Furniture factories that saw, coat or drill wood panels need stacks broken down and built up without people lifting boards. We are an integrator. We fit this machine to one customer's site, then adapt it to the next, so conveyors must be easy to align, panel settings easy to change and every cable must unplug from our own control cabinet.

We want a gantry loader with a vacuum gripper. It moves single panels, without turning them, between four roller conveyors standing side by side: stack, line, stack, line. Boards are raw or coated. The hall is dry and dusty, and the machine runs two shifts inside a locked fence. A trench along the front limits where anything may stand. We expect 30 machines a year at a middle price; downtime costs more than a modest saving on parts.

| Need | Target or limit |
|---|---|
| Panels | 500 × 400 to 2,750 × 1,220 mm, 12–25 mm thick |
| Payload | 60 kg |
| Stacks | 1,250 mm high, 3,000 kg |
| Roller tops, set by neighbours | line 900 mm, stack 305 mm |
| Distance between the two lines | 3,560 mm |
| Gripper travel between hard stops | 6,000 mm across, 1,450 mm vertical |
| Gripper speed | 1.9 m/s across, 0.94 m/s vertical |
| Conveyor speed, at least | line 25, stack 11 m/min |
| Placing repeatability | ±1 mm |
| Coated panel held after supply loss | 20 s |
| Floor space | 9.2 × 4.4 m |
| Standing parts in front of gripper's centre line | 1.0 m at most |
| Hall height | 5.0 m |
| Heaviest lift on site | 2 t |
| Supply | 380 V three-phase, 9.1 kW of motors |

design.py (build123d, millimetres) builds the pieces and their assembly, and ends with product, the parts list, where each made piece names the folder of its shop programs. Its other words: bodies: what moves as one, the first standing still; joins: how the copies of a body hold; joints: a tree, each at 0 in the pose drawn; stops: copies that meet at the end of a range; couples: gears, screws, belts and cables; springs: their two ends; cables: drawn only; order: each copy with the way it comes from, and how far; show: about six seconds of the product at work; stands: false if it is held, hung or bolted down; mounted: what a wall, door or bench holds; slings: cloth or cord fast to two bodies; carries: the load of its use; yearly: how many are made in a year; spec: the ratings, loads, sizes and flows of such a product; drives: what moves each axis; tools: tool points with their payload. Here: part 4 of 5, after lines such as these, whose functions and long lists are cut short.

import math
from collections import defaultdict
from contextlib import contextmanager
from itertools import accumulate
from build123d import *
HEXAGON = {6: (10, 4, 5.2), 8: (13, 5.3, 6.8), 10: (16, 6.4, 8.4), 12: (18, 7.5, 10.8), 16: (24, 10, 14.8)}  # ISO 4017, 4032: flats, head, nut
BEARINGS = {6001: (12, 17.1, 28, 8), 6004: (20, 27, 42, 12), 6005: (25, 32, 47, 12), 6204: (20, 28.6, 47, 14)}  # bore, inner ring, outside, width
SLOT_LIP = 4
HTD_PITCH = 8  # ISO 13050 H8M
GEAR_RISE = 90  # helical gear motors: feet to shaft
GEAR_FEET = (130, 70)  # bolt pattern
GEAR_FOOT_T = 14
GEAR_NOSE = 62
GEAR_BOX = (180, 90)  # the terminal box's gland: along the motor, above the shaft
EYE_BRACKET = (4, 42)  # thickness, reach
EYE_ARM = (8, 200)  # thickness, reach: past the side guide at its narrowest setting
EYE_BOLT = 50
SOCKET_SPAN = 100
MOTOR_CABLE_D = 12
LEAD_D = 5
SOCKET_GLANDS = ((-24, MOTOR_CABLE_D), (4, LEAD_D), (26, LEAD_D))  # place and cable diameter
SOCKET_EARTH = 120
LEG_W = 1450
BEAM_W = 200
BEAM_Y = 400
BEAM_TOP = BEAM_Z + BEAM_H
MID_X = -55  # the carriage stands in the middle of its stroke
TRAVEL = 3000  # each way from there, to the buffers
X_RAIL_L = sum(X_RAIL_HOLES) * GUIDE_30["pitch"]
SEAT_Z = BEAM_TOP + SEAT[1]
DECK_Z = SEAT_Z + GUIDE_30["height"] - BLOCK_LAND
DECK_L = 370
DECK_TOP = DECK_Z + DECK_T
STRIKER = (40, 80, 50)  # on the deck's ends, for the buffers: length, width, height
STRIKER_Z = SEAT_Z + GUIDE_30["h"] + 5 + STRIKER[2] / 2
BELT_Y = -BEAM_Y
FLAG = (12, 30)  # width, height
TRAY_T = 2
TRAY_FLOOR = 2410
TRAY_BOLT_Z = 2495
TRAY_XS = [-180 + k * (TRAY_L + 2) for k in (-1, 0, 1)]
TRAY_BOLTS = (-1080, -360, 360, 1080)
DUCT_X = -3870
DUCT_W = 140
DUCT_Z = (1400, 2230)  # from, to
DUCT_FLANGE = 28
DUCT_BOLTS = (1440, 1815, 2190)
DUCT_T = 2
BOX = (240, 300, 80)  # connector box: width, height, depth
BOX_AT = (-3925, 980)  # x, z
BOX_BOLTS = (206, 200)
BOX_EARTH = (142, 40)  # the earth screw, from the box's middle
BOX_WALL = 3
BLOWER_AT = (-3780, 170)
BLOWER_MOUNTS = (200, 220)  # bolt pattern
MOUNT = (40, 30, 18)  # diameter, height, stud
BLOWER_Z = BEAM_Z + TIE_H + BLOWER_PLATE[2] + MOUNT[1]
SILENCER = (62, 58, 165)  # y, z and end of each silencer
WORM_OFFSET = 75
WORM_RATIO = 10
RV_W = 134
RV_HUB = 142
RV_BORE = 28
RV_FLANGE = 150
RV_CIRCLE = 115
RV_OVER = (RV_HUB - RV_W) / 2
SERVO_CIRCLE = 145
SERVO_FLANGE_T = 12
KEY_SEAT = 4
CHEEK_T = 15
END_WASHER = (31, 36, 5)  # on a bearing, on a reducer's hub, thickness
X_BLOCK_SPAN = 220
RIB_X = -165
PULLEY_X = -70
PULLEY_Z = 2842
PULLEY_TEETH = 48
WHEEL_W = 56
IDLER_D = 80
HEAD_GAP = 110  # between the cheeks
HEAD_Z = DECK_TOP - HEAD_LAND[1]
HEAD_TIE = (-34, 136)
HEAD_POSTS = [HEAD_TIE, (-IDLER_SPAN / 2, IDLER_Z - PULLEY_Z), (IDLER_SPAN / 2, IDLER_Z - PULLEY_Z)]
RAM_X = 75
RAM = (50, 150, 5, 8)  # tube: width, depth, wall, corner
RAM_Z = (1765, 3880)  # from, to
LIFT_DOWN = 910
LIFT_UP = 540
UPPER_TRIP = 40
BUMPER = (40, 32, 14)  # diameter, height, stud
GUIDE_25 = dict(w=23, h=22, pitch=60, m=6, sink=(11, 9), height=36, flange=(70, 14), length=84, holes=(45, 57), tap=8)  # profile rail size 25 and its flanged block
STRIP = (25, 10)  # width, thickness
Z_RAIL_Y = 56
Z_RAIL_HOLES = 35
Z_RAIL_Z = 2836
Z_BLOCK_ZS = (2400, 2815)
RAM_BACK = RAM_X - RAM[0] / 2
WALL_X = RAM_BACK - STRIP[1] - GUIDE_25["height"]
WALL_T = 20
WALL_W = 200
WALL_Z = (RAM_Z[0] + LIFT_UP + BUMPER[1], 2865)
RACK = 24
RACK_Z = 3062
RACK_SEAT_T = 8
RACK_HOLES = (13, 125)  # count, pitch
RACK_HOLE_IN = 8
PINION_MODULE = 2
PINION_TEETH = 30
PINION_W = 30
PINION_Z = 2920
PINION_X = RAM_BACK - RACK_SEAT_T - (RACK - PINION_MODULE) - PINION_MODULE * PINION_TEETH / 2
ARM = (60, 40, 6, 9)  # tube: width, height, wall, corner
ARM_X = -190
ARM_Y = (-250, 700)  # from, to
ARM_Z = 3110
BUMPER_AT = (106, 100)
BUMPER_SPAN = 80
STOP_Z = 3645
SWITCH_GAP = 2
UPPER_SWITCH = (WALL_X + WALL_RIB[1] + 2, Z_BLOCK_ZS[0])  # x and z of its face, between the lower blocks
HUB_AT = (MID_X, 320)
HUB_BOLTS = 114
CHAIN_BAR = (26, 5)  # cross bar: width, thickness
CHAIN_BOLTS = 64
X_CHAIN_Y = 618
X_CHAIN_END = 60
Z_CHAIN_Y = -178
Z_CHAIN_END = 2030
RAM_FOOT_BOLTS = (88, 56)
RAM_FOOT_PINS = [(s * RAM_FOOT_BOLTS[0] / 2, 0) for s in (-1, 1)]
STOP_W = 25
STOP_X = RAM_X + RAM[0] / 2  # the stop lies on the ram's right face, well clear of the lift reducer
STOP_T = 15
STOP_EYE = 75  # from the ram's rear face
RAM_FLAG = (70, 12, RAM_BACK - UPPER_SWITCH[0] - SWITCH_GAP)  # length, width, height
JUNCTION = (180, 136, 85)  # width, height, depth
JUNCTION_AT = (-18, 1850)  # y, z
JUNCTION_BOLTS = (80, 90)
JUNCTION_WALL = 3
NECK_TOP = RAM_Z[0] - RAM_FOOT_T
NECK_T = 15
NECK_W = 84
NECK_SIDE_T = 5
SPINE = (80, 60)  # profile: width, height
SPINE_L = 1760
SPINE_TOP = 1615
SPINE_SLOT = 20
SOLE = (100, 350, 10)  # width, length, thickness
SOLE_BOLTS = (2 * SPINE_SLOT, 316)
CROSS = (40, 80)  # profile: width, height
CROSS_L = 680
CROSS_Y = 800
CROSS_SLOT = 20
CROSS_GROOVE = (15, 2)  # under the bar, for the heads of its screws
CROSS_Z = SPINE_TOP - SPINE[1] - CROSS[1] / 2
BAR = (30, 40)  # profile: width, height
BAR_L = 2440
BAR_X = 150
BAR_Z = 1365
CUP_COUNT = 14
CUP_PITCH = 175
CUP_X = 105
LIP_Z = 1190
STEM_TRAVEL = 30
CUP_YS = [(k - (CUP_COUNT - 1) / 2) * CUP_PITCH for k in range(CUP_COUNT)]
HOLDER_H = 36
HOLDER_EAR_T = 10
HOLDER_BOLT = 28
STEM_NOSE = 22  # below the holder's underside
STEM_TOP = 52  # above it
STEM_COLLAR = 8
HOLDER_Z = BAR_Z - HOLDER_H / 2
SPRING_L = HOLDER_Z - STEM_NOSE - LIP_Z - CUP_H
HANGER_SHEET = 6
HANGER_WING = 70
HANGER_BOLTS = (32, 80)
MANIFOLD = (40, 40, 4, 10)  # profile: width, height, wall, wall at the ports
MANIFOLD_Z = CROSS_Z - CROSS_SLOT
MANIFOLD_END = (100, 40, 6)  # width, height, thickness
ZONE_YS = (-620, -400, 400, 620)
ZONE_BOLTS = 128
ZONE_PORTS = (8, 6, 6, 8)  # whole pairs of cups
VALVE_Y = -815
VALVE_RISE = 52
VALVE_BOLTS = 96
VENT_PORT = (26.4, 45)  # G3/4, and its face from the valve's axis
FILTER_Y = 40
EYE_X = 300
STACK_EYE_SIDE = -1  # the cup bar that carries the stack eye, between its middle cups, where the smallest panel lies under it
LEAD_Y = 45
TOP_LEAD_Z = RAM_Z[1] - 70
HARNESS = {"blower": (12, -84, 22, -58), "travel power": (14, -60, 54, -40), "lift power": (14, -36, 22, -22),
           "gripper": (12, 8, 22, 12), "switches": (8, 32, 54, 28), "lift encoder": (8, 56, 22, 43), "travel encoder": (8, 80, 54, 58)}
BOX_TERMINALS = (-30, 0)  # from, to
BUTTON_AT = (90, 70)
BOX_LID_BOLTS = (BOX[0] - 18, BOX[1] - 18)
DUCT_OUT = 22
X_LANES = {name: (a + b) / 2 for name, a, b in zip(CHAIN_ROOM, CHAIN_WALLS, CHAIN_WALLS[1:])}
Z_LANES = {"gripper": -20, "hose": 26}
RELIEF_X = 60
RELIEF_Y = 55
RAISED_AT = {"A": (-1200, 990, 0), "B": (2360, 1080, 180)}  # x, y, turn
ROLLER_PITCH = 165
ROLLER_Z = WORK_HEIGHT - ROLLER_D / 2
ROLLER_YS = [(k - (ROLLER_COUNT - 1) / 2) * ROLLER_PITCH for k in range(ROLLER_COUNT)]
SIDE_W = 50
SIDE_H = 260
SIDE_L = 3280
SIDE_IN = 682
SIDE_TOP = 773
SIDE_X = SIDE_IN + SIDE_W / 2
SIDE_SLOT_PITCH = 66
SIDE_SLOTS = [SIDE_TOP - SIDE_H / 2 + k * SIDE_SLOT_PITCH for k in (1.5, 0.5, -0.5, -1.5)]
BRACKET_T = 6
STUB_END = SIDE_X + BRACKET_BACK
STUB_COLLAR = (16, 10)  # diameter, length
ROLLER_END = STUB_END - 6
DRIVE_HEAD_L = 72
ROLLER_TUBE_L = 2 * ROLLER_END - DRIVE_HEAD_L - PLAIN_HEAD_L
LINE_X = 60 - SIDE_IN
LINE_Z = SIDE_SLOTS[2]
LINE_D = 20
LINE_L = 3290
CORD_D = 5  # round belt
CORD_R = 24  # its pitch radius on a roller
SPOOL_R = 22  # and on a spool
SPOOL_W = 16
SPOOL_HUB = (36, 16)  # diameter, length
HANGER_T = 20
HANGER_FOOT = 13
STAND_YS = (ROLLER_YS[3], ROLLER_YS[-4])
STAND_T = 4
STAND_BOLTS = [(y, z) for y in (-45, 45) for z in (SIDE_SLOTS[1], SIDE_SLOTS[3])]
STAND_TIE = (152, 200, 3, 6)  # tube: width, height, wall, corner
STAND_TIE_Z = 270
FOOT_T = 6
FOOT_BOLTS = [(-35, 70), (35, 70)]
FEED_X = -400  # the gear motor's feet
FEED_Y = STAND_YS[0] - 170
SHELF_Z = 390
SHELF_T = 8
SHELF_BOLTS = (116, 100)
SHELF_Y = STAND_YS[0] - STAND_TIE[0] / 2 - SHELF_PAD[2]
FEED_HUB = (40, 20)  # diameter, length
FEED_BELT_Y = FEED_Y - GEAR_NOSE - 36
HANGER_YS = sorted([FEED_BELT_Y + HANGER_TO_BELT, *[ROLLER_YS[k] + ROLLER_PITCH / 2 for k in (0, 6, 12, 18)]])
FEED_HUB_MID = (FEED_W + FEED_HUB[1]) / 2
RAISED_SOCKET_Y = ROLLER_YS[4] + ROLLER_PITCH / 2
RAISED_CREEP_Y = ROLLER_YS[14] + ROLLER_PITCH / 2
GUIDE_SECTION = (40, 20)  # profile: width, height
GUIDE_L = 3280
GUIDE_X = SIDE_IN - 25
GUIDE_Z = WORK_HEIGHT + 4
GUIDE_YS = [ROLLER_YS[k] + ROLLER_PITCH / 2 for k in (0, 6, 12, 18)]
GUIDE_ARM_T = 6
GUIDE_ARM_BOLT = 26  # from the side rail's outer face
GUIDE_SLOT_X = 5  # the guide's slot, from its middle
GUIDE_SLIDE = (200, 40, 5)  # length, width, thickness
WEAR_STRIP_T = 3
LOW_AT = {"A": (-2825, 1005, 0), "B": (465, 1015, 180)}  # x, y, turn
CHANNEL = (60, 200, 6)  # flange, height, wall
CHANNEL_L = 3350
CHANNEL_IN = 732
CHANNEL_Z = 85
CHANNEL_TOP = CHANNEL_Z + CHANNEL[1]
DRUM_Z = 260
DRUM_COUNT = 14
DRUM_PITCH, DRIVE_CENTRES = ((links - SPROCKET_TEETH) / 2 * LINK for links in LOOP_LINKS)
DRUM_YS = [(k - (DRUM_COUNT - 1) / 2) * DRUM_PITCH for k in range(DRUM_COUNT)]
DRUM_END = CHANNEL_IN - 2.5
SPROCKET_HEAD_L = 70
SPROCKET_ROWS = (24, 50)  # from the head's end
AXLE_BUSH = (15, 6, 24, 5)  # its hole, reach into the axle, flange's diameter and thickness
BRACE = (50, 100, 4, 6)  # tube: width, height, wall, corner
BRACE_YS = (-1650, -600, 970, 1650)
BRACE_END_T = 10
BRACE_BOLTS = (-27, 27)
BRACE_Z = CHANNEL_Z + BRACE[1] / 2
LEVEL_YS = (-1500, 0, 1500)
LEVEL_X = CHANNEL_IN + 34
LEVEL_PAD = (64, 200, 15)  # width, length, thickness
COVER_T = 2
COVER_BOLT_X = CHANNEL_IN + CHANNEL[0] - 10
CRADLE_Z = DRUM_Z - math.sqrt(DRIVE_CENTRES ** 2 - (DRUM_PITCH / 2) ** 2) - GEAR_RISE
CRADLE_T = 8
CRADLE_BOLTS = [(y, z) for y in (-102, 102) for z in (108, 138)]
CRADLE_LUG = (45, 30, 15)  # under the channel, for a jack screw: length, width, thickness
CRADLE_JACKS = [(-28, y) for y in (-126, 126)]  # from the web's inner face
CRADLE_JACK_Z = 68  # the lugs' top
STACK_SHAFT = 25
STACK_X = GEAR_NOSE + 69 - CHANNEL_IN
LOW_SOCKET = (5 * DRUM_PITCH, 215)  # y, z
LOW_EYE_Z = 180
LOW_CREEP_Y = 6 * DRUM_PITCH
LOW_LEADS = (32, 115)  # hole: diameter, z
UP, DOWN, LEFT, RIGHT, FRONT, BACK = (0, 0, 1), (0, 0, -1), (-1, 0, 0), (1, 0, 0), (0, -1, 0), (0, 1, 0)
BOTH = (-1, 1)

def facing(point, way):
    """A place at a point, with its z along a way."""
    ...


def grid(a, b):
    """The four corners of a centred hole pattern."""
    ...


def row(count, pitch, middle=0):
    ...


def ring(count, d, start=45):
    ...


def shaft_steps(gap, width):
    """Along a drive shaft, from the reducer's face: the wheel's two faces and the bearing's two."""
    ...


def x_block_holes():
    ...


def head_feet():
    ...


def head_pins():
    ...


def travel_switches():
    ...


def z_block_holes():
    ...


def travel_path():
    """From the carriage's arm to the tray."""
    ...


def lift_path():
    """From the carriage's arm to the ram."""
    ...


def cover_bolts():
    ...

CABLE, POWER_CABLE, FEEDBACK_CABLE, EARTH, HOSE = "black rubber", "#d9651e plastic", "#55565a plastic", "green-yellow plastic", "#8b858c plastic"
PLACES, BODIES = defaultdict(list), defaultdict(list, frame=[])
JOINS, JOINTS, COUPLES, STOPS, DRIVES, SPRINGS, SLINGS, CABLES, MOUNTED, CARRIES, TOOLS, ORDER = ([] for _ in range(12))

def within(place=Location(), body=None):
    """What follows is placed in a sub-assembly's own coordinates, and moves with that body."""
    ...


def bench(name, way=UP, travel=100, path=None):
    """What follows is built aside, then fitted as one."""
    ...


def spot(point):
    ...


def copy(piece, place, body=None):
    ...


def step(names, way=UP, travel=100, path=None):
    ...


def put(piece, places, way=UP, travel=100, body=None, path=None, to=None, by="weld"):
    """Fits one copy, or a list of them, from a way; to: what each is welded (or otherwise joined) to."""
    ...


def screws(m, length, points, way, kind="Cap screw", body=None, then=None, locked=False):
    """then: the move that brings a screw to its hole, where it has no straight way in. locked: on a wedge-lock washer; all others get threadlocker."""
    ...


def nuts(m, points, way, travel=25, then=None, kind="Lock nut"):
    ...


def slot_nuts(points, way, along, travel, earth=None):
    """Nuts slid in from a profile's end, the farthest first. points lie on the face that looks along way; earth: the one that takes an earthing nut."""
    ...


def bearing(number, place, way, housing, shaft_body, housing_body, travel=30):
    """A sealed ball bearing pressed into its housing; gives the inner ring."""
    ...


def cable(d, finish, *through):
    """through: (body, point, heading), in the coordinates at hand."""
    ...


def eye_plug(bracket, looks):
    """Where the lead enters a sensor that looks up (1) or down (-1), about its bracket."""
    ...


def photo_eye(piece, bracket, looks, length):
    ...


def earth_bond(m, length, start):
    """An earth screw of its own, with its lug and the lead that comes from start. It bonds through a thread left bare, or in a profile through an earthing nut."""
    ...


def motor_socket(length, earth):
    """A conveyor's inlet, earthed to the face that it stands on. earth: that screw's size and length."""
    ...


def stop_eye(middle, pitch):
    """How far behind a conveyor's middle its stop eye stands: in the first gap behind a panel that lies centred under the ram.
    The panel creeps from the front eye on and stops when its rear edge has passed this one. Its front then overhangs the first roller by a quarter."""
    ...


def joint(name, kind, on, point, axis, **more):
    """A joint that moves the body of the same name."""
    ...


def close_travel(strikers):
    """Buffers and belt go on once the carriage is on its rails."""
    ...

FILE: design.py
def servo_drive(axis, gap, wheel, width, wheel_key, turn):
    """Reducer, shaft, wheel and servo, about the reducer's face; the shaft points along +z. turn: 1 with the worm at +y, -1 at -y."""
    name, shaft_body, rotor_body = axis.capitalize(), f"{axis} shaft", f"{axis} rotor"
    first, past, _, _ = shaft_steps(gap, width)
    key_place = lambda z: facing((RV_BORE / 2 - KEY_SEAT, 0, z), RIGHT)
    case = Pos() if turn > 0 else Pos(0, 0, -RV_W) * Rot(180, 0, 0)
    flange = Location(Plane((-RV_FLANGE, turn * WORM_OFFSET, -RV_W / 2), x_dir=BACK, z_dir=LEFT))  # the sockets look up

    def slide_on():
        driven = put(wheel, Pos(0, 0, first), UP, gap, shaft_body)
        put(f"{name} spacer", Pos(0, 0, past), UP, gap, shaft_body)
        return driven

    with bench(f"{axis} gearing", DOWN, gap + 40):
        with within(body=shaft_body):
            shaft = put(f"{name} shaft", Pos())
            put("Long key", key_place(-RV_W / 2), RIGHT, 10, to=shaft, by="press")
            put(wheel_key, key_place((first + past) / 2 - 1), RIGHT, 10, to=shaft, by="press")
            driven = wheel == "Pinion" and slide_on()  # the pinion passes through the reducer's seat; the pulley follows later
        unit = copy("Reducer case", case), copy("Reducer wheel", Pos(), shaft_body), copy("Reducer worm", flange, rotor_body)
        step(unit, DOWN, RV_HUB + 10)
        put("Hub washer", Pos(0, 0, RV_OVER - RV_HUB - END_WASHER[2]), DOWN, body=shaft_body)
        screws(8, 20, [(0, 0, RV_OVER - RV_HUB - END_WASHER[2])], DOWN, body=shaft_body, locked=True)
        motor = copy(f"{name} servo", flange), copy(f"{name} rotor", flange, rotor_body)
        step(motor, LEFT, 60)
        with within(flange):
            screws(8, 25, [(u, v, SERVO_FLANGE_T) for u, v in ring(4, SERVO_CIRCLE)], UP)
    screws(8, 25, [(u, v, CHEEK_T) for u, v in ring(4, RV_CIRCLE)], UP, then=(0, 0, gap + 40))
    driven = driven or slide_on()
    joint(shaft_body, "hinge", "carriage", (0, 0, 0), UP)
    joint(rotor_body, "hinge", "carriage", flange.position, LEFT)
    COUPLES.append({"follows": rotor_body, "drive": shaft_body, "ratio": WORM_RATIO, "between": [unit[2], unit[1]], "unit": True})
    return shaft, driven, list(motor)


def shaft_end(axis, gap):
    end = shaft_steps(gap, 0)[3]
    put("Bearing washer", Pos(0, 0, end), UP, 20, f"{axis} shaft")
    screws(8, 20, [(0, 0, end + END_WASHER[2])], UP, body=f"{axis} shaft", locked=True)


def travel_head():
    """The omega drive, about the reducer's face."""
    front, inset = CHEEK_T + HEAD_GAP, CHEEK_T + (HEAD_GAP - WHEEL_W) / 2
    put("Rear head cheek", Pos())
    put("Head tie", Pos(*HEAD_TIE, CHEEK_T))
    idlers = []
    for (x, y), body in zip(HEAD_POSTS[1:], ("left idler", "right idler")):
        with bench(body):
            idlers.append(put("Idler", Pos(x, y, inset), body=body))
            rings = [bearing(6004, Pos(x, y, z), way, idlers[-1], "carriage", body) for z, way in ((inset, DOWN), (inset + WHEEL_W - BEARINGS[6004][3], UP))]
            axle = put("Idler axle", Pos(x, y, CHEEK_T), DOWN, HEAD_GAP, to=rings, by="press")
            put("Idler spacer", Pos(x, y, inset + WHEEL_W), to=axle, by="press")
        joint(body, "hinge", "carriage", (x, y, inset), UP)
        COUPLES.append({"follows": body, "drive": "travel", "between": [idlers[-1], "Travel belt-1"], "friction": True, "ratio": 360 / (math.pi * IDLER_D)})
    screws(10, 30, [(x, y, 0) for x, y in HEAD_POSTS], DOWN)
    shaft, pulley, motor = servo_drive("travel", HEAD_GAP, "Travel pulley", WHEEL_W, "Long key", 1)
    loop = put("Omega loop", Pos(0, 0, CHEEK_T + HEAD_GAP / 2), "threaded")
    with bench("front head cheek"):
        JOINS.append([bearing(6005, Pos(0, 0, front), DOWN, put("Front head cheek", Pos(0, 0, front)), "travel shaft", "carriage"), shaft, "press"])
    screws(10, 30, [(x, y, front + CHEEK_T) for x, y in HEAD_POSTS], UP)
    shaft_end("travel", HEAD_GAP)
    # The pulley's teeth pull the carriage along the standing belt, as a pinion does along a rack; the idlers only wrap it
    COUPLES.append({"follows": "travel shaft", "drive": "travel", "between": [pulley, "Travel belt-1"], "belt": loop, "ratio": 360 / (PULLEY_TEETH * HTD_PITCH)})
    DRIVES.append({"joint": "travel", "by": motor, "rated": 880, "peak": 2400, "speed": 1900, "brake": False})


def fit_carriage():
    upright = Rot(90, 0, 0)
    with within(body="carriage"), bench("carriage", path=[((X_RAIL_L + DECK_L) / 2 + 10, 0, 0), (0, 0, 500)]):
        deck = put("Deck", Pos(0, 0, DECK_Z))
        wall = put("Guide wall", facing((WALL_X - WALL_T, 0, 0), RIGHT), UP, 360, to=deck)
        rib = put("Deck rib", facing((RIB_X, 0, DECK_Z), RIGHT), DOWN, to=deck)
        put("Wall gusset", [Pos(0, s * (WALL_W / 2 - 16) + CHEEK_T / 2, 0) * upright for s in BOTH], DOWN, 320, to=[deck, wall, rib])
        cheeks = [put(piece, Pos(0, y, 0) * upright, UP, 300, to=[deck, wall]) for piece, y in (("Rear tower cheek", WALL_W / 2 + CHEEK_T), ("Front tower cheek", -WALL_W / 2))]
        arm = put("Chain arm", Pos(ARM_X, 0, ARM_Z), to=cheeks)
        put("Arm cap", facing((ARM_X, ARM_Y[0], ARM_Z), FRONT), FRONT, to=arm)
        put("Bumper post", Pos(*BUMPER_AT, DECK_TOP), to=deck)
        strikers = {s: put("Striker", [Pos(MID_X + s * (DECK_L + STRIKER[0]) / 2, y, STRIKER_Z) for y in row(2, 2 * BEAM_Y)], (s, 0, 0), to=deck)[-1] for s in BOTH}
        put("Bumper", Pos(*BUMPER_AT, STOP_Z - LIFT_DOWN - BUMPER[1]), UP, 20)
        put("Bumper", [facing((WALL_X - WALL_T / 2, y, WALL_Z[0]), DOWN) for y in row(2, BUMPER_SPAN)], DOWN, 20)
        # The blocks' grease nipples face each other, where the gun reaches them from the side
        put("Travel block", [Pos(MID_X + x, y, SEAT_Z) * Rot(0, 0, 180 if x > 0 else 0) for x, y in grid(X_BLOCK_SPAN, 2 * BEAM_Y)], DOWN)
        screws(10, 30, [(x, y, DECK_TOP if y > 0 else HEAD_Z) for x, y in x_block_holes()], UP, then=(0, 0, 40))
        put("Limit switch", [Pos(x, y, BEAM_TOP + FLAG[1] + SWITCH_GAP) for x, y in travel_switches()], UP, 50)
        put("Switch nut", [Pos(x, y, DECK_TOP) for x, y in travel_switches()], UP, 40)
        put("Limit switch", facing((UPPER_SWITCH[0], 0, UPPER_SWITCH[1]), LEFT), LEFT, 30)
        put("Switch nut", facing((WALL_X - WALL_T, 0, UPPER_SWITCH[1]), LEFT), LEFT, 60)
        put("Switch hub", Pos(*HUB_AT, DECK_TOP))
        screws(6, 20, [(HUB_AT[0] + s * HUB_BOLTS / 2, HUB_AT[1], DECK_TOP + 8) for s in BOTH], UP)
        put("Small dowel", [Pos(x, y, DECK_Z) for x, y in head_pins()], UP, 30, to=deck, by="press")
        with bench("travel head", path=[(0, 0, 20), (0, -300, 0)]), within(Pos(PULLEY_X, BELT_Y + HEAD_GAP / 2 + CHEEK_T, PULLEY_Z) * upright):
            travel_head()
        screws(8, 35, [(x, y, DECK_Z) for x, y in head_feet()], DOWN)
        # The lift reducer is the travel's, on the tower's rear cheek, where a corner of it stands out behind the ram
        with within(Pos(PINION_X, WALL_W / 2 + CHEEK_T, PINION_Z) * upright):
            inner = bearing(6005, Pos(0, 0, CHEEK_T + WALL_W), DOWN, cheeks[1], "lift shaft", "carriage")
            shaft, pinion, motor = servo_drive("lift", WALL_W, "Pinion", PINION_W + 4, "Short key", -1)
            JOINS.append([inner, shaft, "press"])
            shaft_end("lift", WALL_W)
    JOINTS.insert(0, {"name": "travel", "type": "slide", "on": "frame", "moves": "carriage", "at": [MID_X, 0, DECK_Z], "axis": RIGHT, "range": [-TRAVEL, TRAVEL]})
    COUPLES.append({"follows": "lift shaft", "drive": "lift", "between": [pinion, "Rack-1"], "ratio": 360 / (math.pi * PINION_MODULE * PINION_TEETH)})
    DRIVES.append({"joint": "lift", "by": motor, "rated": 2700, "peak": 6000, "speed": 940, "brake": True})
    close_travel(strikers)


def on_ram_back(x, y, z):
    """Lays a rail's x upward and its top toward the carriage."""
    return Location(Plane((x, y, z), x_dir=UP, z_dir=LEFT))


def fit_ram():
    strips, face, rear = RAM_BACK - STRIP[1], RAM_X + RAM[0] / 2, RAM[1] / 2
    with within(body="ram"):
        with bench("ram", path=[(250, 0, 0), (0, 0, 1000)]):
            tube = put("Ram tube", Pos(RAM_X, 0, 0))
            for s, piece in zip(BOTH, ("Datum strip", "Rail strip")):
                put(piece, on_ram_back(RAM_BACK, s * Z_RAIL_Y, Z_RAIL_Z), LEFT, to=tube)
            put("Rack seat", on_ram_back(RAM_BACK, -RACK / 2 - RACK_SEAT_T, RACK_Z), LEFT, to=tube)
            foot = put("Ram foot", Pos(RAM_X, 0, NECK_TOP), DOWN, to=tube)
            stop = put("Ram stop", facing((STOP_X, rear, STOP_Z), RIGHT), RIGHT, to=tube)
            put("Ram flag", on_ram_back(RAM_BACK, 0, UPPER_SWITCH[1] - LIFT_UP + UPPER_TRIP - RAM_FLAG[0] / 2), LEFT, to=tube)
            put("Chain cleat", facing((face, 0, Z_CHAIN_END), RIGHT), RIGHT, to=tube)
            put("Rack", on_ram_back(RAM_BACK - RACK_SEAT_T, 0, RACK_Z), LEFT)
            screws(6, 25, [(RAM_BACK - RACK_SEAT_T - RACK_HOLE_IN, RACK / 2 - 7, RACK_Z + z) for z in row(*RACK_HOLES)], BACK)
            put("Lift rail", [on_ram_back(strips, s * Z_RAIL_Y, Z_RAIL_Z) for s in BOTH], LEFT)
            screws(6, 20, [(strips - GUIDE_25["h"] + GUIDE_25["sink"][1], s * Z_RAIL_Y, Z_RAIL_Z + z) for s in BOTH for z in row(Z_RAIL_HOLES, GUIDE_25["pitch"])], LEFT)
            for z in Z_BLOCK_ZS:
                put("Lift block", [on_ram_back(strips, s * Z_RAIL_Y, z) for s in BOTH], UP, RAM_Z[1] - z + 60, "carriage")
        screws(8, 30, [(WALL_X - WALL_T, y, z) for y, z in z_block_holes()], LEFT, body="carriage", then=(-260, 0, 0))
        with within(Pos(STOP_X + STOP_W / 2, rear + STOP_EYE, STOP_Z)):  # slow-down and lower limit: it is set to see the deck at LOWER_TRIPS before the bumper
            put("Photo eye", Pos(0, 0, -2), UP, 30)
            put("Eye nut", Pos(0, 0, STOP_T), UP, 70)
        put("Grommet", facing((face, LEAD_Y, TOP_LEAD_Z), RIGHT), RIGHT, 20)
        with within(Pos(RAM_X, 0, 0)):
            with bench("suction frame", DOWN):
                suction_frame()
            for s in BOTH:
                screws(10, 30, [(x, y, RAM_Z[0]) for x, y in grid(*RAM_FOOT_BOLTS) if s * x > 0], UP, then=(s * 80, 0, 0), locked=True)
        with within(facing((face, 0, JUNCTION_AT[1]), RIGHT)):
            put("Junction box", Pos())
            screws(5, 8, [(u, v, JUNCTION_WALL) for u, v in grid(*JUNCTION_BOLTS)], UP)
            put("Junction lid", Pos(JUNCTION_AT[0], 0, JUNCTION[2]))
            screws(4, 12, [(JUNCTION_AT[0] + u, v, JUNCTION[2] + JUNCTION_WALL) for u, v in grid(JUNCTION[0] - 16, JUNCTION[1] - 16)], UP)
    JOINTS.insert(1, {"name": "lift", "type": "slide", "on": "carriage", "moves": "ram", "at": [RAM_X, 0, DECK_Z], "axis": UP, "range": [-LIFT_DOWN, LIFT_UP]})
    STOPS.extend([{"joint": "lift", "at": -LIFT_DOWN, "between": [stop, "Bumper-1"]}, {"joint": "lift", "at": LIFT_UP, "between": [foot, "Bumper-2"]}])
    TOOLS.append({"on": "Spine-1", "at": [RAM_X, 0, LIP_Z], "payload_kg": 60})


def suction_frame():
    lengthwise, under, sides = Rot(90, 0, 0), SPINE_TOP - SPINE[1], {1: Rot(0, 0, 0), -1: Rot(0, 0, 180)}
    bar_out, bar_in, cross_in = BAR_X + BAR[0] / 2, BAR_X - BAR[0] / 2, CROSS_Y - CROSS[0] / 2
    sole = [(x, y, SPINE_TOP) for x, y in grid(*SOLE_BOLTS)]
    zones = [(SPINE_SLOT, y + s * ZONE_BOLTS / 2, SPINE_TOP) for y in ZONE_YS for s in BOTH]
    valve = [(s * SPINE_SLOT, VALVE_Y + s * VALVE_BOLTS / 2, SPINE_TOP) for s in BOTH]
    raised = lambda points, t: [(x, y, z + t) for x, y, z in points]
    put("Spine", Pos(0, 0, SPINE_TOP - SPINE[1] / 2) * lengthwise)
    slot_nuts(sole + zones + valve, UP, BACK, SPINE_L)
    slot_nuts([(x, y, under) for x, y in grid(2 * SPINE_SLOT, 2 * CROSS_Y)], DOWN, BACK, SPINE_L)
    with bench("neck"):
        base = put("Neck sole", Pos(0, 0, SPINE_TOP))
        cheeks = put("Neck side", [facing((s * (NECK_W - NECK_SIDE_T) / 2 - NECK_SIDE_T / 2, 0, 0), RIGHT) for s in BOTH], to=base)
        put("Neck end", list(sides.values()), UP, 150, to=cheeks)
        top = put("Neck plate", Pos(0, 0, NECK_TOP - NECK_T), to=cheeks)
        put("Small dowel", [Pos(x, y, NECK_TOP - NECK_T) for x, y in RAM_FOOT_PINS], UP, 30, to=top, by="press")
    screws(8, 22, raised(sole, SOLE[2]), UP)

    hangers = [(s, y + s * CROSS[0] / 2) for s in BOTH for y in (-CROSS_Y, CROSS_Y)]  # side, and the cross bar's face
    wings = [(s * (bar_out + HANGER_WING - 22), y, CROSS_Z + k * CROSS_SLOT) for s, y in hangers for k in BOTH]
    ends = [(s * (MANIFOLD_END[0] / 2 - 13), k * cross_in, MANIFOLD_Z) for s in BOTH for k in BOTH]
    eye = (EYE_X, CROSS_Y + CROSS[0] / 2, CROSS_Z + CROSS_SLOT)
    for y, name in ((-CROSS_Y, "front"), (CROSS_Y, "rear")):
        with bench(f"{name} cross bar", DOWN):
            bar = put("Cross bar", facing((0, y, CROSS_Z), RIGHT))
            for s in BOTH:
                slot_nuts([p for p in (*wings, *ends, eye) if p[1] == y + s * CROSS[0] / 2], (0, s, 0), RIGHT, CROSS_L)
            for s in BOTH:
                put("Cross cap", Pos(0, y, CROSS_Z) * sides[s] * facing((CROSS_L / 2, 0, 0), RIGHT), (s, 0, 0), 15, to=bar, by="press")
        screws(8, 90, [(s * SPINE_SLOT, y, under - CROSS[1] + CROSS_GROOVE[1]) for s in BOTH], DOWN)
    with bench("manifold", DOWN):
        pipe = put("Manifold", Pos(0, 0, MANIFOLD_Z) * Rot(-90, 0, 0))
        for k in BOTH:
            put("Manifold end", facing((0, k * (cross_in - MANIFOLD_END[2]), MANIFOLD_Z), (0, k, 0)), (0, k, 0), to=pipe)
        put("Zone fitting", [facing((MANIFOLD[0] / 2, y, MANIFOLD_Z), RIGHT) for y in ZONE_YS], RIGHT, 10)
        put("Vacuum filter", facing((MANIFOLD[0] / 2, FILTER_Y, MANIFOLD_Z), RIGHT), RIGHT, 10)
    for k in BOTH:
        screws(8, 18, [(x, y - k * MANIFOLD_END[2], z) for x, y, z in ends if k * y > 0], (0, -k, 0))
    put("Vacuum switch", facing((MANIFOLD[0] / 2, 80 + MANIFOLD_END[2] - cross_in, MANIFOLD_Z), RIGHT), RIGHT, 10)
    for y, ways in zip(ZONE_YS, ZONE_PORTS):
        put("Zone valve" if ways == ZONE_PORTS[0] else "Inner zone valve", Pos(SPINE_SLOT, y, SPINE_TOP) * sides[-1])
    step([copy("Vacuum valve", Pos(0, VALVE_Y, SPINE_TOP)), copy("Valve coil", Pos(0, VALVE_Y, SPINE_TOP + VALVE_RISE + 34))])
    screws(8, 18, raised(zones + valve, 6), UP)
    put("Vent filter", facing((-VENT_PORT[1], VALVE_Y, SPINE_TOP + VALVE_RISE), LEFT), LEFT, 15)
    for s, y in hangers:
        put("Bar hanger", Pos(s * bar_out, y, 0) * sides[s], (0, s, 0), 40)
        screws(8, 18, [(u, v + s * HANGER_SHEET, z) for u, v, z in wings if v == y and s * u > 0], (0, s, 0))
    with within(Pos(eye[0], eye[1], eye[2] + EYE_BOLT) * Rot(0, 0, 90)):
        photo_eye("Eye bracket", EYE_BRACKET, -1, 16)

    for s, name in ((1, "right"), (-1, "left")):
        with within(sides[s]):
            legs = [(bar_out, y + CROSS[0] / 2 + v, BAR_Z) for y in (-CROSS_Y, CROSS_Y) for v in HANGER_BOLTS]
            with bench(f"{name} cup bar", DOWN, 150):
                bar = put("Cup bar", Pos(BAR_X, 0, BAR_Z) * lengthwise)
                for y in row(2, CUP_COUNT * CUP_PITCH / 2, HOLDER_BOLT):
                    put("Cup nut bar", Location(Plane((bar_in + SLOT_LIP, y, BAR_Z), x_dir=UP, z_dir=LEFT)), BACK, BAR_L)
                    if s == STACK_EYE_SIDE and y < 0:
                        slot_nuts([(bar_in, 0, BAR_Z)], LEFT, BACK, BAR_L)
                slot_nuts(legs, RIGHT, BACK, BAR_L)
                for k in BOTH:
                    put("Bar cap", facing((BAR_X, k * BAR_L / 2, BAR_Z), (0, k, 0)), (0, k, 0), 15, to=bar, by="press")
                cups(bar_in)
                if s == STACK_EYE_SIDE:
                    with within(stack_eye_place()):
                        photo_eye("Eye bracket", EYE_BRACKET, -1, 16)
            screws(8, 18, [(x + HANGER_SHEET, y, z) for x, y, z in legs], RIGHT)


def stack_eye_place():
    """The stack eye's bracket, on the inner face of a cup bar that lies toward +x."""
    return Pos(BAR_X - BAR[0] / 2, 0, BAR_Z + EYE_BOLT) * Rot(0, 0, 180)


def tube_way(y):
    """Along the bar, the way in which a cup's tube leaves for its zone valve."""
    return 1 if y < math.copysign(sum(ZONE_YS[2:]) / 2, y) else -1


def cups(bar_in):
    put("Cup holder", [Pos(CUP_X, y, HOLDER_Z) for y in CUP_YS], LEFT)
    screws(8, 22, [(bar_in - HOLDER_EAR_T, y + HOLDER_BOLT, BAR_Z) for y in CUP_YS], LEFT)
    for y in CUP_YS:
        body = f"cup {len(PLACES['Suction cup']) + 1}"
        with within(Pos(CUP_X, y, HOLDER_Z)):
            guide, rod = copy("Stem guide", Pos()), copy("Stem rod", Pos(), body)
            step([guide, rod], DOWN, 70)
            put("Stem nut", Pos(0, 0, HOLDER_H), UP, 30)
            spring = put("Stem spring", Pos(0, 0, -STEM_NOSE - SPRING_L), DOWN, SPRING_L + 20)
            cup = put("Suction cup", Pos(0, 0, LIP_Z - HOLDER_Z), DOWN, 15, body)
            put("Stem elbow", Pos(0, 0, STEM_TOP + STEM_COLLAR) * Rot(0, 0, -90 * tube_way(y)), UP, 10, body)
            joint(body, "slide", "ram", (0, 0, 0), UP, range=[0, STEM_TRAVEL])
            STOPS.extend({"joint": body, "at": end, "between": [rod, guide]} for end in (0, STEM_TRAVEL))
            SPRINGS.append({"copy": spring, "from": ["ram", spot((0, 0, -STEM_NOSE))], "to": [body, spot((0, 0, -STEM_NOSE - SPRING_L))]})


def fit_services():
    rear = LEG_W / 2
    with within(Pos(*BLOWER_AT, BLOWER_Z)):
        put("Blower mount", [Pos(x, y, -MOUNT[1]) for x, y in grid(*BLOWER_MOUNTS)], UP, 15)
        put("Blower", Pos())
        nuts(8, [(x, y, 5) for x, y in grid(*BLOWER_MOUNTS)], UP, 15)
        put("Relief valve", Pos(SILENCER[2], SILENCER[0], SILENCER[1]), RIGHT, 20)
        put("Check valve", facing((SILENCER[2] + RELIEF_X, SILENCER[0] + RELIEF_Y, SILENCER[1]), BACK), BACK, 20)
    put("Duct", Pos(DUCT_X, rear, 0), BACK)
    screws(6, 10, [(DUCT_X + s * (DUCT_W + DUCT_FLANGE + 4) / 2, rear + DUCT_T, z) for s in BOTH for z in DUCT_BOLTS], BACK)
    with within(facing((BOX_AT[0], rear, BOX_AT[1]), BACK)):
        put("Connector box", Pos())
        screws(6, 10, [(u, v, BOX_WALL) for u, v in grid(*BOX_BOLTS)], UP)
        with within(Pos(*BOX_EARTH, 0) * Rot(0, 0, -90)):
            earth_bond(6, 10, ((85, BOX[0] / 2 - BOX_EARTH[0], 44), BACK))
        put("Connector lid", Pos(0, 0, BOX[2] - BOX_WALL))
        screws(4, 10, [(u, v, BOX[2]) for u, v in grid(*BOX_LID_BOLTS)], UP)
        put("Stop button", Pos(*BUTTON_AT, BOX[2]), UP, 50)


def fit_chains():
    back, floor, upright = BEAM_Y + BEAM_W / 2, CHAIN_BAR[1], Rot(90, 0, 0)
    put("Chain tray", [Pos(x, back, TRAY_FLOOR) for x in TRAY_XS], BACK)
    screws(8, 12, [(x + u, back + TRAY_T, TRAY_BOLT_Z) for x in TRAY_XS for u in TRAY_BOLTS], BACK)
    pair = lambda y: [y + s * CHAIN_BOLTS / 2 for s in BOTH]
    travel = put("Travel chain", Pos(0, X_CHAIN_Y, 0) * upright, UP, 900)
    screws(6, 16, [(X_CHAIN_END, y, TRAY_FLOOR + floor) for y in pair(X_CHAIN_Y)], UP)
    nuts(6, [(X_CHAIN_END, y, TRAY_FLOOR - TRAY_T) for y in pair(X_CHAIN_Y)], DOWN)
    screws(6, 12, [(ARM_X, y, ARM_Z + ARM[1] / 2 + floor) for y in pair(X_CHAIN_Y)], UP, body="carriage")
    lift = put("Lift chain", Pos(0, Z_CHAIN_Y, 0) * upright, UP, 1900, "carriage")
    screws(6, 12, [(ARM_X - ARM[0] / 2 - floor, y, ARM_Z) for y in pair(Z_CHAIN_Y)], LEFT, body="carriage")
    screws(6, 12, [(RAM_X + RAM[0] / 2 - floor, y, Z_CHAIN_END) for y in pair(Z_CHAIN_Y)], LEFT, body="ram", then=(-100, 0, 0))
    SLINGS.extend([[travel, "frame", "carriage"], [lift, "carriage", "ram"]])


def fit_raised_conveyors():
    for tag, (x, y, turn) in RAISED_AT.items():
        with within(Pos(x, y, 0) * Rot(0, 0, turn)):
            raised_conveyor(tag, 1 if turn else -1)

def raised_conveyor(tag, front):
    """front: the end of its y that lies under the bridge."""
    line, motor = f"line shaft {tag}", f"raised feed {tag}"
    lengthwise, end_for_end = Rot(90, 0, 0), {-1: Rot(0, 0, 0), 1: Rot(0, 0, 180)}
    socket = [*row(2, SOCKET_SPAN, RAISED_SOCKET_Y), RAISED_SOCKET_Y + SOCKET_EARTH]
    eye_ys = (front * RAISED_CREEP_Y, -front * stop_eye(RAISED_AT[tag][1], ROLLER_PITCH))
    for y in STAND_YS:
        with bench(f"stand {tag} {'front' if y < 0 else 'rear'}", UP, 900):
            tie = put("Stand tie" if y < 0 else "Slotted tie", facing((0, y, STAND_TIE_Z), RIGHT))
            if y < 0:
                put("Shelf pad", facing((FEED_X, y - STAND_TIE[0] / 2, STAND_TIE_Z), FRONT), FRONT, to=tie)
            for s in BOTH:
                with within(Pos(s * SIDE_IN, y, 0) * end_for_end[s]):
                    put("Stand post", Pos(), LEFT, to=tie)
                    MOUNTED.append(put("Stand foot", Pos(), DOWN, 150))
                    screws(12, 25, [(0, v, z) for v, z in FOOT_BOLTS], LEFT, "Hex bolt")
                    nuts(12, [(STAND_T + FOOT_T, v, z) for v, z in FOOT_BOLTS], RIGHT)
    with bench(f"shelf {tag}", FRONT):
        shelf = put("Motor shelf", Pos(FEED_X, SHELF_Y, SHELF_Z))
        put("Shelf gusset", facing((FEED_X - SHELF_T / 2, SHELF_Y - SHELF_T, SHELF_Z - SHELF_T), RIGHT), FRONT, 200, to=shelf)
    screws(10, 20, [(FEED_X + x, SHELF_Y - SHELF_T, STAND_TIE_Z + z) for x, z in grid(*SHELF_BOLTS)], FRONT, locked=True)
    for s in BOTH:
        with bench(f"side {tag} {'left' if s < 0 else 'right'}", (s, 0, 0), 200):
            put("Side rail", Pos(s * SIDE_X, 0, SIDE_TOP - SIDE_H / 2) * lengthwise)
            for y in ROLLER_YS[::-1][2::5]:
                put("Nut bar", Pos(s * SIDE_X, y, SIDE_TOP - SLOT_LIP), FRONT, SIDE_L)
            inner = [(s * SIDE_IN, y + v, z) for y in STAND_YS for v, z in STAND_BOLTS]
            inner += [(-SIDE_IN, y, LINE_Z + k * SIDE_SLOT_PITCH) for y in HANGER_YS for k in BOTH if s < 0]
            inner += [(s * SIDE_IN, y, SIDE_SLOTS[0]) for y in (socket if s < 0 else eye_ys)]
            slot_nuts(inner, (-s, 0, 0), FRONT, SIDE_L, earth=(-SIDE_IN, socket[-1], SIDE_SLOTS[0]))
            slot_nuts([(SIDE_IN + SIDE_W, y, SIDE_SLOTS[k]) for y in GUIDE_YS for k in (0, 2) if s > 0], RIGHT, FRONT, SIDE_L)
        screws(8, 16, [(s * (SIDE_IN - STAND_T), y + v, z) for y in STAND_YS for v, z in STAND_BOLTS], (-s, 0, 0))

    with within(facing((-SIDE_IN, RAISED_SOCKET_Y, SIDE_SLOTS[0]), RIGHT)):
        motor_socket(16, (8, 16))
    x, z, box = 22 - SIDE_IN, SIDE_SLOTS[0] - 14, (FEED_X, FEED_Y + GEAR_BOX[0] - 8, SHELF_Z + GEAR_RISE + GEAR_BOX[1])
    y, *glands = [RAISED_SOCKET_Y + u for u, _ in SOCKET_GLANDS]
    cable(MOTOR_CABLE_D, CABLE, *on("frame", ((x, y, z), DOWN), ((x, y, LINE_Z - 30), DOWN), ((x + 110, y, LINE_Z - 110), RIGHT), ((box[0], box[1] + 160, box[2]), FRONT), (box, FRONT)))
    for eye_y, y, lane in zip(eye_ys, glands, (0, -8)):
        eye = Pos(SIDE_IN, eye_y, SIDE_SLOTS[0] + EYE_BOLT) * Rot(0, 0, 180)  # it looks up at a panel that lies along the guide
        with within(eye):
            photo_eye("Eye arm", EYE_ARM, 1, 20)
        tie_y, plug = STAND_YS[0] + STAND_TIE[0] / 2 + 4, (eye * Pos(eye_plug(EYE_ARM, 1))).position
        run = [((SIDE_IN - 6, v, LINE_Z + lane), BACK) for v in (tie_y + 160, eye_y - 160) if eye_y > tie_y + 320]
        cable(LEAD_D, CABLE, *on("frame", ((x, y, z), DOWN), ((x - 8, y, LINE_Z - 60), DOWN), *[((u, tie_y, STAND_TIE_Z + 70 + lane), RIGHT) for u in (-500, 500)],
                                 ((SIDE_IN - 20, tie_y + 60 - lane, LINE_Z - 90), UP), *run, ((plug.X + 60, eye_y - 20, plug.Z - 70), LEFT), (plug, UP)))

    # Spools, pulley and hangers are threaded on the line shaft before it goes in.
    spools = {}
    with bench(f"line {tag}", RIGHT, 120):
        shaft = put("Line shaft", Pos(LINE_X, 0, LINE_Z) * lengthwise, body=line)
        for y, piece in sorted([*[(y, "Spool") for y in ROLLER_YS], *[(y, "Shaft hanger") for y in HANGER_YS], (FEED_BELT_Y, "Line pulley")], reverse=True):
            with within(facing((LINE_X, y, LINE_Z), BACK)):
                if piece == "Shaft hanger":
                    with bench(f"hanger {tag} {HANGER_YS.index(y) + 1}", DOWN, y + LINE_L / 2 + 40), within(Rot(180 if y > 0 else 0, 0, 0)):  # shoulders both ways
                        hanger = put(piece, Pos(0, 0, -HANGER_T / 2))
                        JOINS.append([bearing(6004, Pos(0, 0, HANGER_T / 2 - BEARINGS[6004][3]), UP, hanger, line, "frame"), shaft, "press"])
                else:
                    spools[y] = put(piece, Pos(), DOWN, y + LINE_L / 2 + 40, line)
                    if piece == "Spool":
                        screws(6, 8, [(LINE_D / 2 + 8, 0, (SPOOL_W + SPOOL_HUB[1]) / 2)], RIGHT, "Set screw", line)
                    else:
                        put("Spring pin", facing((-FEED_HUB[0] / 2, 0, FEED_HUB_MID), RIGHT), RIGHT, FEED_HUB[0] + 5, line, to=[shaft, spools[y]], by="press")
    screws(8, 25, [(HANGER_FOOT - SIDE_IN, y, LINE_Z + k * SIDE_SLOT_PITCH) for y in HANGER_YS for k in BOTH], RIGHT)
    joint(line, "hinge", "frame", (LINE_X, HANGER_YS[0], LINE_Z), BACK)

    nose = (FEED_X, FEED_Y - GEAR_NOSE, SHELF_Z + GEAR_RISE)
    unit = copy("Feed gearmotor", Pos(FEED_X, FEED_Y, SHELF_Z)), copy("Feed output", facing(nose, FRONT), motor)
    step(unit, UP, 250)
    screws(8, 35, [(FEED_X + x, FEED_Y + y, SHELF_Z + GEAR_FOOT_T) for x, y in grid(*GEAR_FEET)], UP)
    nuts(8, [(FEED_X + x, FEED_Y + y, SHELF_Z - SHELF_T) for x, y in grid(*GEAR_FEET)], DOWN)
    with within(facing((FEED_X, FEED_BELT_Y, nose[2]), BACK), motor):
        pulley = put("Feed pulley", Pos(), DOWN, 60)
        screws(8, 10, [(0, LINE_D / 2 + 10, FEED_HUB_MID)], BACK, "Set screw")
        belt = put("Feed belt", Rot(90, 0, 0) * Pos(-FEED_X, 0, -nose[2]), "threaded", body="frame")
    joint(motor, "hinge", "frame", nose, BACK)
    COUPLES.append({"follows": line, "drive": motor, "between": [spools[FEED_BELT_Y], pulley], "belt": belt})
    DRIVES.append({"joint": motor, "by": list(unit), "rated": 25, "peak": 50, "speed": 1120, "brake": False})

    for s in BOTH:
        put("Roller bracket", [Pos(s * SIDE_X, y, SIDE_TOP) * end_for_end[-s] for y in ROLLER_YS], UP, 20)
        screws(8, 18, [(s * SIDE_X, y, SIDE_TOP + BRACKET_T) for y in ROLLER_YS], UP, then=(s * 60, 0, 0))
    sleeves = []
    for k, y in enumerate(ROLLER_YS):
        body, start = f"roller {tag}{k + 1}", facing((DRIVE_HEAD_L - ROLLER_END, y, ROLLER_Z), RIGHT)
        with bench(body, UP, 80):
            tube = put("Roller tube", start, body=body)
            sleeves.append(put("Roller sleeve", start, RIGHT, ROLLER_TUBE_L + 5, body, to=tube, by="press"))
            for s, piece in ((1, "Plain head"), (-1, "Drive head")):
                with within(facing((s * STUB_END, y, ROLLER_Z), (-s, 0, 0))):
                    head = put(piece, Pos(0, 0, STUB_END - ROLLER_END), DOWN, 30, body, to=tube, by="press")
                    inner = bearing(6001, Pos(0, 0, STUB_COLLAR[1]), DOWN, head, "frame", body)
                    put("Stub axle", Pos(), DOWN, 30, to=inner, by="press")
        for s in BOTH:
            screws(6, 16, [(s * (STUB_END + BRACKET_T), y, ROLLER_Z)], (s, 0, 0), then=(s * 40, 0, 0))
        joint(body, "hinge", "frame", (0, y, ROLLER_Z), LEFT)
        # Its round belt, a polyurethane cord welded in place with 10% of stretch: under the spool, a quarter turn, over the roller.
        under, over = (line, (LINE_X, y, LINE_Z - SPOOL_R), RIGHT), (body, (LINE_X, y, ROLLER_Z + CORD_R), FRONT)
        cable(CORD_D, "#1d9a78 plastic", under, ("frame", (LINE_X + SPOOL_R, y, LINE_Z), UP), ("frame", (LINE_X, y + CORD_R, ROLLER_Z), UP),
              over, ("frame", (LINE_X, y - CORD_R, ROLLER_Z), DOWN), ("frame", (LINE_X - SPOOL_R, y, LINE_Z), DOWN), under)
        COUPLES.append({"follows": body, "drive": line, "ratio": SPOOL_R / CORD_R, "cable": True})
    CARRIES.append({"on": sleeves[::-front][:11], "newtons": 600})

    top, middle, slot, arm = GUIDE_Z + GUIDE_SECTION[1], GUIDE_Z + GUIDE_SECTION[1] / 2, GUIDE_X + GUIDE_SLOT_X, SIDE_IN + SIDE_W - GUIDE_ARM_BOLT
    put("Guide arm", [Pos(SIDE_IN + SIDE_W, y, 0) for y in GUIDE_YS], RIGHT, 120)
    screws(8, 18, [(SIDE_IN + SIDE_W + GUIDE_ARM_T, y, SIDE_SLOTS[k]) for y in GUIDE_YS for k in (0, 2)], RIGHT)
    with bench(f"guide {tag}", UP, 80):
        guide = put("Side guide", Pos(GUIDE_X, 0, middle) * lengthwise)
        slot_nuts([(slot, y, top) for y in GUIDE_YS], UP, FRONT, GUIDE_L)
        for k in BOTH:
            put("Guide cap", facing((GUIDE_X, k * GUIDE_L / 2, middle), (0, k, 0)), (0, k, 0), 15, to=guide, by="press")
        put("Wear strip", Pos(GUIDE_X - (GUIDE_SECTION[0] + WEAR_STRIP_T) / 2, 0, middle), LEFT, 20, to=guide, by="glue")
        put("Guide slide", [Pos(slot, y, top) for y in GUIDE_YS])
        screws(8, 16, [(slot, y, top + GUIDE_SLIDE[2]) for y in GUIDE_YS], UP)
    screws(8, 22, [(arm, y, top + GUIDE_SLIDE[2]) for y in GUIDE_YS], UP)
    nuts(8, [(arm, y, top - GUIDE_ARM_T) for y in GUIDE_YS], DOWN)


def fit_low_conveyors():
    for tag, (x, y, turn) in LOW_AT.items():
        with within(Pos(x, y, 0) * Rot(0, 0, turn)):
            low_conveyor(tag, 1 if turn else -1)


def low_conveyor(tag, front):
    """front: the end of its y that lies under the bridge."""
    motor, web, middle = f"low feed {tag}", CHANNEL_IN + CHANNEL[2], DRUM_COUNT // 2 - 1
    for s, piece in ((-1, "Chain channel"), (1, "Plain channel")):
        with bench(f"{piece.lower()} {tag}", UP, 400):
            side = put(piece, Pos(s * CHANNEL_IN, 0, 0))
            put("Level pad", [Pos(s * LEVEL_X, y, CHANNEL_Z - LEVEL_PAD[2]) for y in LEVEL_YS], DOWN, to=side)
            MOUNTED.extend(put("Levelling foot", [Pos(s * LEVEL_X, y, 0) for y in LEVEL_YS], DOWN, 150))
            nuts(16, [(s * LEVEL_X, y, CHANNEL_Z + CHANNEL[2]) for y in LEVEL_YS], UP, then=(s * 60, 0, 0), travel=102, kind="Nut")
    for y in BRACE_YS:
        with bench(f"brace {tag}{BRACE_YS.index(y) + 1}", UP, 220):
            tube = put("Brace", facing((0, y, BRACE_Z), RIGHT))
            for s in BOTH:
                put("Brace end", facing((s * (CHANNEL_IN - BRACE_END_T), y, BRACE_Z), (s, 0, 0)), (s, 0, 0), to=tube)
    for s in BOTH:
        screws(10, 20, [(s * web, y, BRACE_Z + z) for y in BRACE_YS for z in BRACE_BOLTS], (s, 0, 0), then=(s * 60, 0, 0))

    nose, rows = (STACK_X - GEAR_NOSE, 0, CRADLE_Z + GEAR_RISE), [z - DRUM_END for z in SPROCKET_ROWS]
    with bench(f"stack drive {tag}", path=[(CRADLE_LUG[0] + 5, 0, 0), (0, 0, 300)]):
        cradle = put("Motor cradle", Pos(-CHANNEL_IN, 0, 0))
        put("Cradle lug", [Pos(-CHANNEL_IN - CRADLE_LUG[0] / 2, y, CRADLE_JACK_Z) for _, y in CRADLE_JACKS], LEFT, to=cradle)
        with bench(f"stack motor {tag}", UP, 200):
            unit = copy("Stack gearmotor", Pos(STACK_X, 0, CRADLE_Z) * Rot(0, 0, -90)), copy("Stack output", facing(nose, LEFT), motor)
            step(unit)
            with within(facing((sum(rows) / 2, 0, nose[2]), RIGHT), motor):
                wheel = put("Motor sprocket", Pos(), DOWN, 50)
                screws(8, 10, [(-STACK_SHAFT / 2 - 10, 0, 0)], LEFT, "Set screw", then=(-20, 0, 0))
        screws(8, 22, [(STACK_X + x, y, CRADLE_Z + GEAR_FOOT_T) for y, x in grid(*GEAR_FEET)], UP)
    screws(10, 30, [(-web, y, z) for y, z in CRADLE_BOLTS], LEFT, then=(-60, 0, 0))
    nuts(10, [(CRADLE_T - CHANNEL_IN, y, z) for y, z in CRADLE_BOLTS], RIGHT)
    for k, (x, y) in enumerate(CRADLE_JACKS):  # they push the cradle down against the chains' pull
        with bench(f"jack {tag}{k + 1}", path=[(0, 0, 30), (-60, 0, 0)]):
            screws(8, 35, [(x - CHANNEL_IN, y, CRADLE_JACK_Z + 35)], UP, "Hex bolt")
            nuts(8, [(x - CHANNEL_IN, y, CHANNEL_Z + CHANNEL[2] + HEXAGON[8][2])], DOWN, 35, kind="Nut")
    joint(motor, "hinge", "frame", nose, LEFT)
    DRIVES.append({"joint": motor, "by": list(unit), "rated": 130, "peak": 260, "speed": 280, "brake": True})
    with within(facing((web, *LOW_SOCKET), RIGHT)):
        motor_socket(20, (6, 10))
    (y, z), hole, run, box = LOW_SOCKET, LOW_LEADS[1], CHANNEL_Z + BRACE[1] + 8, (STACK_X + GEAR_BOX[0] - 8, -GEAR_BOX[1], nose[2])
    nuts(8, [(CHANNEL_IN, v, z) for v in row(2, SOCKET_SPAN, y)], LEFT)
    put("Channel grommet", facing((web, y, hole), RIGHT), RIGHT, 70)
    inward = [on("frame", *[((web + 22, y + gland, z - down), DOWN) for down in (14, 36)], ((web + 38, y + (gland + u) / 2, hole + 30), DOWN),
                 *[((x, y + u, hole + v), LEFT) for x in (web + 3, CHANNEL_IN - 10)])
              for (gland, _), (u, v) in zip(SOCKET_GLANDS, ((-5, 0), (6, 3), (6, -3)))]
    cable(MOTOR_CABLE_D, CABLE, *inward[0], *on("frame", *[((CHANNEL_IN - 60, v, run), FRONT) for v in (y - 160, 100)], ((CHANNEL_IN - 260, *box[1:]), LEFT), (box, LEFT)))
    for eye_y, start, lane in zip((front * LOW_CREEP_Y, -front * stop_eye(LOW_AT[tag][1], DRUM_PITCH)), inward[1:], (30, 42)):
        eye = Pos(CHANNEL_IN, eye_y, LOW_EYE_Z + EYE_BOLT) * Rot(0, 0, 180)  # it looks up at a stack that lies along this side
        with within(eye):
            photo_eye("Eye arm", EYE_ARM, 1, 25)
        nuts(8, [(web, eye_y, LOW_EYE_Z)], RIGHT, then=(60, 0, 0))
        plug, way = (eye * Pos(eye_plug(EYE_ARM, 1))).position, math.copysign(1, eye_y - y)
        over_braces = [((CHANNEL_IN - lane, v, run), FRONT) for v in (y - 160, eye_y + 160) if way < 0]
        cable(LEAD_D, CABLE, *start, *on("frame", *over_braces, ((plug.X + 40, eye_y - way * 30, hole), (-1, way, 0)), (plug, UP)))

    heads, tubes, bodies = [], [], [f"drum {tag}{k + 1}" for k in range(DRUM_COUNT)]
    for y, body in zip(DRUM_YS, bodies):
        with bench(body, UP, 100):
            tubes.append(put("Drum tube", facing((SPROCKET_HEAD_L - DRUM_END, y, DRUM_Z), RIGHT), body=body))
            ends = {s: facing((s * DRUM_END, y, DRUM_Z), (-s, 0, 0)) for s in BOTH}
            hubs = {s: put(piece, ends[s], (s, 0, 0), 30, body, to=tubes[-1]) for s, piece in ((-1, "Sprocket head"), (1, "Drum hub"))}
            rings = [bearing(6204, ends[s], (s, 0, 0), hubs[s], "frame", body) for s in BOTH]
            heads.append(hubs[-1])
            put("Drum axle", facing((0, y, DRUM_Z), RIGHT), RIGHT, 2 * CHANNEL_IN, to=rings, by="press")
            for s in BOTH:
                put("Axle washer", facing((s * DRUM_END, y, DRUM_Z), (s, 0, 0)), (s, 0, 0), 10)
        joint(body, "hinge", "frame", (0, y, DRUM_Z), LEFT)
    for s in BOTH:
        put("Axle bush", [facing((s * web, y, DRUM_Z), (s, 0, 0)) for y in DRUM_YS], (s, 0, 0), 80)
        screws(10, 35, [(s * (web + AXLE_BUSH[3]), y, DRUM_Z) for y in DRUM_YS], (s, 0, 0), then=(s * 60, 0, 0))
    # Each half has a loop of its own from the motor, which wraps half of each sprocket; from there the loops go from roller to roller, in alternate rows
    for first, half in enumerate((range(middle, -1, -1), range(middle + 1, DRUM_COUNT))):
        drive, driver, centre = motor, wheel, Vector(0, 0, nose[2])
        for n, k in enumerate(half):
            axle = Vector(0, DRUM_YS[k], DRUM_Z)
            chain = put("Link chain" if n else "Drive chain", Location(Plane(centre + Vector(rows[(first + n) % 2], 0, 0), x_dir=axle - centre, z_dir=RIGHT)), "threaded")
            COUPLES.append({"follows": bodies[k], "drive": drive, "between": [heads[k], driver], "belt": chain})
            drive, driver, centre = bodies[k], heads[k], axle
    CARRIES.append({"on": tubes[::-front][:8], "newtons": 29400})
    put("Chain cover", [Pos(-CHANNEL_IN, s * CHANNEL_L / 4, 0) for s in BOTH])
    screws(6, 10, [(-COVER_BOLT_X, y, CHANNEL_TOP + COVER_T) for y in cover_bolts()], UP)


def in_chain(path, y, riding, beyond):
    """A cable's points through an energy chain: so many ride with the carriage, the rest belong to the body beyond."""
    edges = path.order_edges()
    marks = lambda e: (0.1, 0.37, 0.63, 0.9) if e.geom_type == GeomType.CIRCLE else (0.05, 0.95) if e.length > 400 else ()
    stations = [(edges[0], 0), *[(e, t) for e in edges for t in marks(e)], (edges[-1], 1)]
    return [("carriage" if k < riding else beyond, ((e @ t).X, y, (e @ t).Y), ((e % t).X, 0, (e % t).Y)) for k, (e, t) in enumerate(stations)]


def backward(points):
    return [(body, point, tuple(-Vector(way))) for body, point, way in points[::-1]]


def on(body, *points):
    return [(body, point, way) for point, way in points]


def up_the_leg(name):
    """From the terminals of the connector box through a gland and the duct."""
    (_, u, out, lane), post = HARNESS[name], LEG_W / 2
    return on("frame", *[((BOX_AT[0] + u, post + out, BOX_AT[1] + z), UP) for z in (-BOX_TERMINALS[0], BOX[1] / 2 + 40)],
              *[((DUCT_X + lane, post + DUCT_OUT, z), UP) for z in (DUCT_Z[0] - 10, DUCT_Z[1] + 30)])


def to_carriage(d, lane):
    """Along the tray and through the travel chain."""
    y, z = X_CHAIN_Y + lane, TRAY_FLOOR + d / 2 + 1
    chain = backward(in_chain(travel_path(), y, 2, "frame"))
    return [*on("frame", ((-3150, y, z), RIGHT), ((X_CHAIN_END - 300, y, z), RIGHT)), *chain, ("carriage", (ARM_X - 30, y, chain[-1][1][2]), LEFT)]


def beside_arm(name):
    """Where a line turns to the front once it has left the travel chain."""
    return ARM_X - 160 - X_LANES[name]


def to_ram(name):
    """Beside the arm, under the lift chain's fixed end and through that chain."""
    y = Z_CHAIN_Y + Z_LANES[name]
    chain = in_chain(lift_path(), y, 8, "ram")
    foot, low = chain[0][1][0], ARM_Z - 140 + Z_LANES[name] - Z_LANES["hose"]
    return [*on("carriage", ((beside_arm(name), X_CHAIN_Y - 140, ARM_Z + 30), FRONT), ((foot - 20, 190, low + 30), (0.1, -1, -0.25)), ((foot, y + 125, low), FRONT),
                ((foot, y, ARM_Z - 20), UP)), *chain[1:]]
